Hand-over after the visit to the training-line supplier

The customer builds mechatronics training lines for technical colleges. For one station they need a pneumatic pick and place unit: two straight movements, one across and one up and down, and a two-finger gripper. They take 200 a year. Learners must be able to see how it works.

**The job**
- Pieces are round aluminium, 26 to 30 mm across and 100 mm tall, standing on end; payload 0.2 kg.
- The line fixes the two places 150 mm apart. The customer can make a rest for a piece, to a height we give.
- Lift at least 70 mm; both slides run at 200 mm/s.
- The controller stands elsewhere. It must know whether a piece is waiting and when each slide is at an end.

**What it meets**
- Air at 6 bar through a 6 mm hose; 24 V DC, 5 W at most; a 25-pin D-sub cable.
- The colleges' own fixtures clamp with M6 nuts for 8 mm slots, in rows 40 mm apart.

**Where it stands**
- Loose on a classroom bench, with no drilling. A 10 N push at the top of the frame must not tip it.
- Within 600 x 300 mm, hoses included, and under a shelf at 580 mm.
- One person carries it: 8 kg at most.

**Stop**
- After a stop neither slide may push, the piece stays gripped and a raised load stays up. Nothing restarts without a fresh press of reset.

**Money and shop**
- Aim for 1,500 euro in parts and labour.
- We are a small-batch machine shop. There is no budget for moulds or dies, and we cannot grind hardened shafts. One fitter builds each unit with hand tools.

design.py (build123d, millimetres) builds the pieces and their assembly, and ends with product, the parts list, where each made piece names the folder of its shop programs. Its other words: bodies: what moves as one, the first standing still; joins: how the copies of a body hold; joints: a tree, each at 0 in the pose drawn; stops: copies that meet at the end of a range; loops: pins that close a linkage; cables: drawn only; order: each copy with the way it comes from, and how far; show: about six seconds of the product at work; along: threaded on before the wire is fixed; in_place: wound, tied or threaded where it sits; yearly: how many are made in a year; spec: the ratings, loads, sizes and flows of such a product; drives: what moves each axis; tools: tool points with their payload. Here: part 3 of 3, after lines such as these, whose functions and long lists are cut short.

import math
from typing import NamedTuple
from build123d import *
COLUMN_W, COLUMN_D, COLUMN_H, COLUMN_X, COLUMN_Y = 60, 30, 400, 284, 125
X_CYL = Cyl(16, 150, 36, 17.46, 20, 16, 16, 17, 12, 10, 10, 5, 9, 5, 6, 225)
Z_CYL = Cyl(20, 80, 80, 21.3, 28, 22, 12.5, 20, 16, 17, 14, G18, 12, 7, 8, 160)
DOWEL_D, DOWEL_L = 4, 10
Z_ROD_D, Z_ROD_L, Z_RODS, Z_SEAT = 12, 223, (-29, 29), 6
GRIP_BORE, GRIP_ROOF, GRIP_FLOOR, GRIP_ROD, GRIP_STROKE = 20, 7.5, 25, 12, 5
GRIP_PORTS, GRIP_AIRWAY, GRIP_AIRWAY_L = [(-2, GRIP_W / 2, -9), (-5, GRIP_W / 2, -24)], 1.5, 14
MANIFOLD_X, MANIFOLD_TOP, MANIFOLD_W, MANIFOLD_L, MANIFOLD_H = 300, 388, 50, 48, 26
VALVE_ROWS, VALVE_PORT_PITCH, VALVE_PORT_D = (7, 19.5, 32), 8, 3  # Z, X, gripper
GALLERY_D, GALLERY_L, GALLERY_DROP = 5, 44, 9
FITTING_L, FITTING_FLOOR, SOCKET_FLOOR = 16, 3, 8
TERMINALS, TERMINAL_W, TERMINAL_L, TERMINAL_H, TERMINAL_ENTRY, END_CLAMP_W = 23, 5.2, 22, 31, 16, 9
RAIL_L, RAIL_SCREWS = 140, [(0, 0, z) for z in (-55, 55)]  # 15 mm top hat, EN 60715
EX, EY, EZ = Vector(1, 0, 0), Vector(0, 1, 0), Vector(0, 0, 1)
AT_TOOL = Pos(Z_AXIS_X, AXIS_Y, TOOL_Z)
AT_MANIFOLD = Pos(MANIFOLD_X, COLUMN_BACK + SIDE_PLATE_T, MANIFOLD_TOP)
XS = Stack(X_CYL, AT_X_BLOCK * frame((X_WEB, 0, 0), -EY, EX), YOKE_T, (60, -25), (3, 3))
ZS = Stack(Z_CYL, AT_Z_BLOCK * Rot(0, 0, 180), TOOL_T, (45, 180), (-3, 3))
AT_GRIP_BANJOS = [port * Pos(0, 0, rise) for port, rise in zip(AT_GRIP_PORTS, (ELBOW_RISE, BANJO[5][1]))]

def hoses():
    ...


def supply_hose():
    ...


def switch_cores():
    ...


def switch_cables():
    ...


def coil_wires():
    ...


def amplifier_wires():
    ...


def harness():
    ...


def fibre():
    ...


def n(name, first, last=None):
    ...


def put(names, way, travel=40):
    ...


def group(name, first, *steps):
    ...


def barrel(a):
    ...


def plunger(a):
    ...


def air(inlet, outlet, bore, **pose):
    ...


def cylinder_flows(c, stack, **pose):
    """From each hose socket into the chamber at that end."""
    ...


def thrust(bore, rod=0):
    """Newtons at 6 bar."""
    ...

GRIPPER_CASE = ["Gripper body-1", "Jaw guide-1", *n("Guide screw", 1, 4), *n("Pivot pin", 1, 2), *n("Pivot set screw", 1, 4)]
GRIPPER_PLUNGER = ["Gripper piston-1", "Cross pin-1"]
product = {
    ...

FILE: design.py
    # Air: 6 bar from the bench's shut-off valve and filter-regulator to the inlet, the supply hose and the manifold's non-return fitting.
    #   Z and X each have a 5/3 valve that vents both chambers unless a coil is on; the gripper's 5/2 valve keeps its state.
    #   A coil feeds the outlet on its own side, through a 4 mm hose; exhaust leaves by the silencers. The PLC moves X only while Z is up.
    #   The throttles meter the air going in: chambers vent at once, and the first stroke after a stop is no faster than any other.
    #   The counterbalance valve keeps 0.4 bar in Z's lower chamber: 10.6 N against 10 to 12 N of weight; the seals' friction holds the rest.
    #   This air leaks away after a stop, and Z then sinks slowly: the 11 N spring that must hold it is still missing here.
    # +24 V: from the PLC's supply on D-sub pins 1 and 2, through the board's 0.5 A fuse to sensors and relay; 0.1 A.
    # Coils, 6 x 21 mA: the PLC's protected outputs on pins 3 to 8, a diode and an LED each on the board, harness, terminals 4 to 15, two yellow wires each.
    # Fibre amplifier, 40 mA: three yellow wires, terminals 1 to 3, harness, PLC input on pin 9; its fibre runs to the head in the base.
    # Reed switches, 4: a black two-core cable each, terminals 16 to 23, harness, PLC inputs on pins 10 to 13.
    # Stop: one contact of the outside button, on pins 15 and 16, drops the force-guided relay in the coils' return; the other, on pins 17 and 18,
    #   opens that return itself. Both slides lose their thrust, coast about 10 mm and can be pushed by hand; Z stays up only until its air leaks away, and the gripper keeps its work.
    # Reset: a fresh press on pins 19 and 20, which works only while all coil outputs are off, so it starts nothing. Pin 14 tells the PLC that the relay is in.
    "cables": [*hoses(), supply_hose(), *switch_cables(), *switch_cores(), *coil_wires(), *amplifier_wires(), *harness(), *fibre()],
    "order": [
        {"put": ["Base-1"]}, put(n("Base T-nut", 1, 2), EX, 150), put("Fibre head-1", -EX), put("Head set screw-1", EZ),
        put(n("Foot arm", 1, 4), -EZ), put(n("Arm screw", 1, 8), -EZ), put(n("Rubber foot", 1, 4), -EZ),
        group("post", "Column-1", put("Foot plate-1", -EZ), put(n("Column screw", 1, 2), -EZ)),
        put("@post", EZ), put(n("Foot washer", 1, 2), EZ), put(n("Foot screw", 1, 2), EZ),
        *(put(name, EZ, COLUMN_H) for name in [*n("Small T-nut", 1, 3), *n("Column T-nut", 1, 14), "Small T-nut-4"]),  # the lowest of each slot first
        put("Mount plate-1", -EY), put(n("Mount screw", 1, 4), -EY), put(n("Dowel", 1, 2), -EY),
        group("X rods", "Yoke-1", put(n("Dowel", 3, 4), -EX), put(n("X guide rod", 1, 2), EX), put(n("Rod screw", 1, 2), -EX)),
        group("X slide", "X block-1", put(n("X ball bush", 1, 2), -EX, 80), put(n("Bush spacer", 1, 2), -EX, 80), put(n("X ball bush", 3, 4), -EX),
              put(n("Bush screw", 1, 4), -EX), put(barrel("X") + plunger("X"), EX, 170), put("Nose nut-1", -EX, 100), put("X rod nut-1", -EX), put("X rod washer-1", -EX),
              put("@X rods", -EX, 280), put("X rod washer-2", -EX), put("X rod nut-2", -EX)),
        put("@X slide", -EY), put(n("X block screw", 1, 2), -EY),
        group("Z guide", "Z block-1", put(n("Z ball bush", 1, 2), -EZ, 70), put(n("Z ball bush", 3, 4), -EZ)),
        put("@Z guide", -EX), put(n("Yoke screw", 1, 2), -EX, 60),
        group("Z drive", "Z plate-1", put(n("Dowel", 5, 6), EZ), put(barrel("Z") + plunger("Z"), EZ, 210), put("Nose set screw-1", EX)),
        {"put": ["@Z drive"], "path": [[0, 0, -DOWEL_L], [-60, 0, 0]]}, put(n("Z plate screw", 1, 4), -EZ), put(n("Z cross screw", 1, 2), -EX, 60),
        put("Z rod nut-1", -EZ), put("Z rod washer-1", -EZ),
        group("hand", "Tool plate-1", put(n("Gripper dowel", 1, 2), -EZ), put("Square nut-1", -EZ),
              put([*GRIPPER_CASE, *GRIPPER_PLUNGER, *n("Lever", 1, 2), *n("Jaw", 1, 2)], -EZ), put(n("Gripper screw", 1, 2), EZ)),
        put("@hand", -EZ),  # the piston rod is turned into the square nut by its flats, and locked last, with the slide raised
        put(n("Z guide rod", 1, 2), EZ, Z_ROD_L), put(n("Rod screw", 3, 4), -EZ, 25),
        *(step for k, way in ((1, -EY), (2, EY)) for step in (put(f"Finger-{k}", way), put(f"Apron-{k}", way), put(n("Finger screw", 2 * k - 1, 2 * k), way))),
        put("Elbow-1", EY), put(["Small throttle-3", "Small banjo-3"], EY),
        put(n("Reed switch", 1, 2), -EY), put(n("Reed switch", 3, 4), -EX), {"put": n("X switch band", 1, 2) + n("Z switch band", 1, 2), "in_place": "wound"},
        *(put([f"Small throttle-{k}", f"Small banjo-{k}"], -EY) for k in (1, 2)), *(put([f"Large throttle-{k}", f"Large banjo-{k}"], -EX) for k in (1, 2)),
        group("valve base", "Manifold-1", put(n("Outlet fitting", 1, 4), -EZ), put("Supply fitting-1", EY), put(n("Silencer", 1, 2), EY),
              put("Valve plate-1", -EY), put(n("Manifold screw", 1, 2), -EY)),
        put("@valve base", EY), put(n("Plate screw", 1, 4), EY, 60), put("Down regulator-1", -EZ), put("Counterbalance valve-1", -EZ),
        put(n("Valve gasket", 1, 3), EZ),
        put(["Valve-1", *n("Solenoid", 1, 2)], EZ), put(["Valve-2", *n("Solenoid", 3, 4)], EZ), put(["Gripper valve-1", *n("Gripper solenoid", 1, 2)], EZ),
        put(n("Valve screw", 1, 6), EZ), put("Air inlet-1", EX), put("Inlet screw-1", EX),
        group("chassis", "Box chassis-1", put(n("Standoff", 1, 4), -EY), put(n("Clinch nut", 1, 4), -EY, 10), put("Grommet-1", -EZ)),
        put("@chassis", EY), put(n("Box screw", 1, 4), EY, 60),
        group("board", "Board-1", put("D-sub socket-1", EY), put(["Field socket-1", "Field plug-1"], EY)),
        {"put": ["@board"], "path": [[0, 0, 8], [0, 4, 0], [80, 0, 0]]}, put(n("Board screw", 1, 4), EY, 50), put(n("Jack post", 1, 2), -EZ),
        group("terminal strip", "Terminal plate-1", put("Rail-1", EX), put(n("Rail screw", 1, 2), EX),
              *(put(name, EZ, RAIL_L + 5) for name in ["End clamp-1", *n("Terminal", 1, TERMINALS), "End clamp-2"])),
        put("@terminal strip", EX), put(n("Plate screw", 5, 6), EX),
        put(["Amplifier-1", "Amplifier plug-1", *n("Adjuster", 1, 3)], -EX, 20), put("Sensor guard-1", -EX, 20), put(n("Guard screw", 1, 2), -EX),
        {"put": ["Small tie-12"], "in_place": "tied"},  # behind the grommet, it keeps a pull off the field plug
        put("Box cover-1", EY, 60), put(n("Cover screw", 1, 4), EY), put("Cable saddle-1", EX), put("Saddle screw-1", EX),
        {"put": n("Cable tag", 1, 4), "in_place": "threaded"}, {"put": n("Large tie", 1, 13) + n("Small tie", 1, 11) + ["Sleeve tie-1"], "in_place": "tied"},
    ],
    "show": [
        {"move": {"grip": GRIP_STROKE}, "seconds": 0.4}, {"move": {"lift": Z_CYL.stroke}, "seconds": 0.7},
        {"move": {"traverse": X_CYL.stroke - X_CYL.out}, "seconds": 0.9}, {"move": {"lift": 0}, "seconds": 0.7}, {"move": {"grip": 0}, "seconds": 0.4},
        {"move": {"lift": Z_CYL.stroke}, "seconds": 0.7}, {"move": {"traverse": -X_CYL.out}, "seconds": 1.2},
        {"move": {"traverse": 0}, "seconds": 0.6}, {"move": {"lift": 0}, "seconds": 0.7},
    ],
    "spec": {
        "grams": 6200,
        "volts": 24, "watts": 5,
        "work": [{"drive": "grip", "by": "fluid", "out": "near jaw", "travel": 4.9, "newtons": 42, "rated": thrust(GRIP_BORE, GRIP_ROD)}],
        "flows": [air(AT_MANIFOLD * Pos(0, MANIFOLD_L + FITTING_L - 2, -GALLERY_DROP), AT_MANIFOLD * Pos(0, VALVE_ROWS[0], 3), VALVE_PORT_D),
                  *cylinder_flows(X_CYL, XS), *cylinder_flows(Z_CYL, ZS, lift=Z_CYL.stroke / 2),
                  *(air(banjo * Pos(FITTING_L - 2, 0, 0), AT_TOOL * Pos(0, 1.2 - GRIP_BORE / 2, z), GRIP_AIRWAY)
                    for banjo, (_, _, z) in zip(AT_GRIP_BANJOS, GRIP_PORTS))],
        "loads": [{"in": name, "bar": 6} for name in ("X tube-1", "Z tube-1", "Gripper body-1", "Manifold-1")],
    },
}
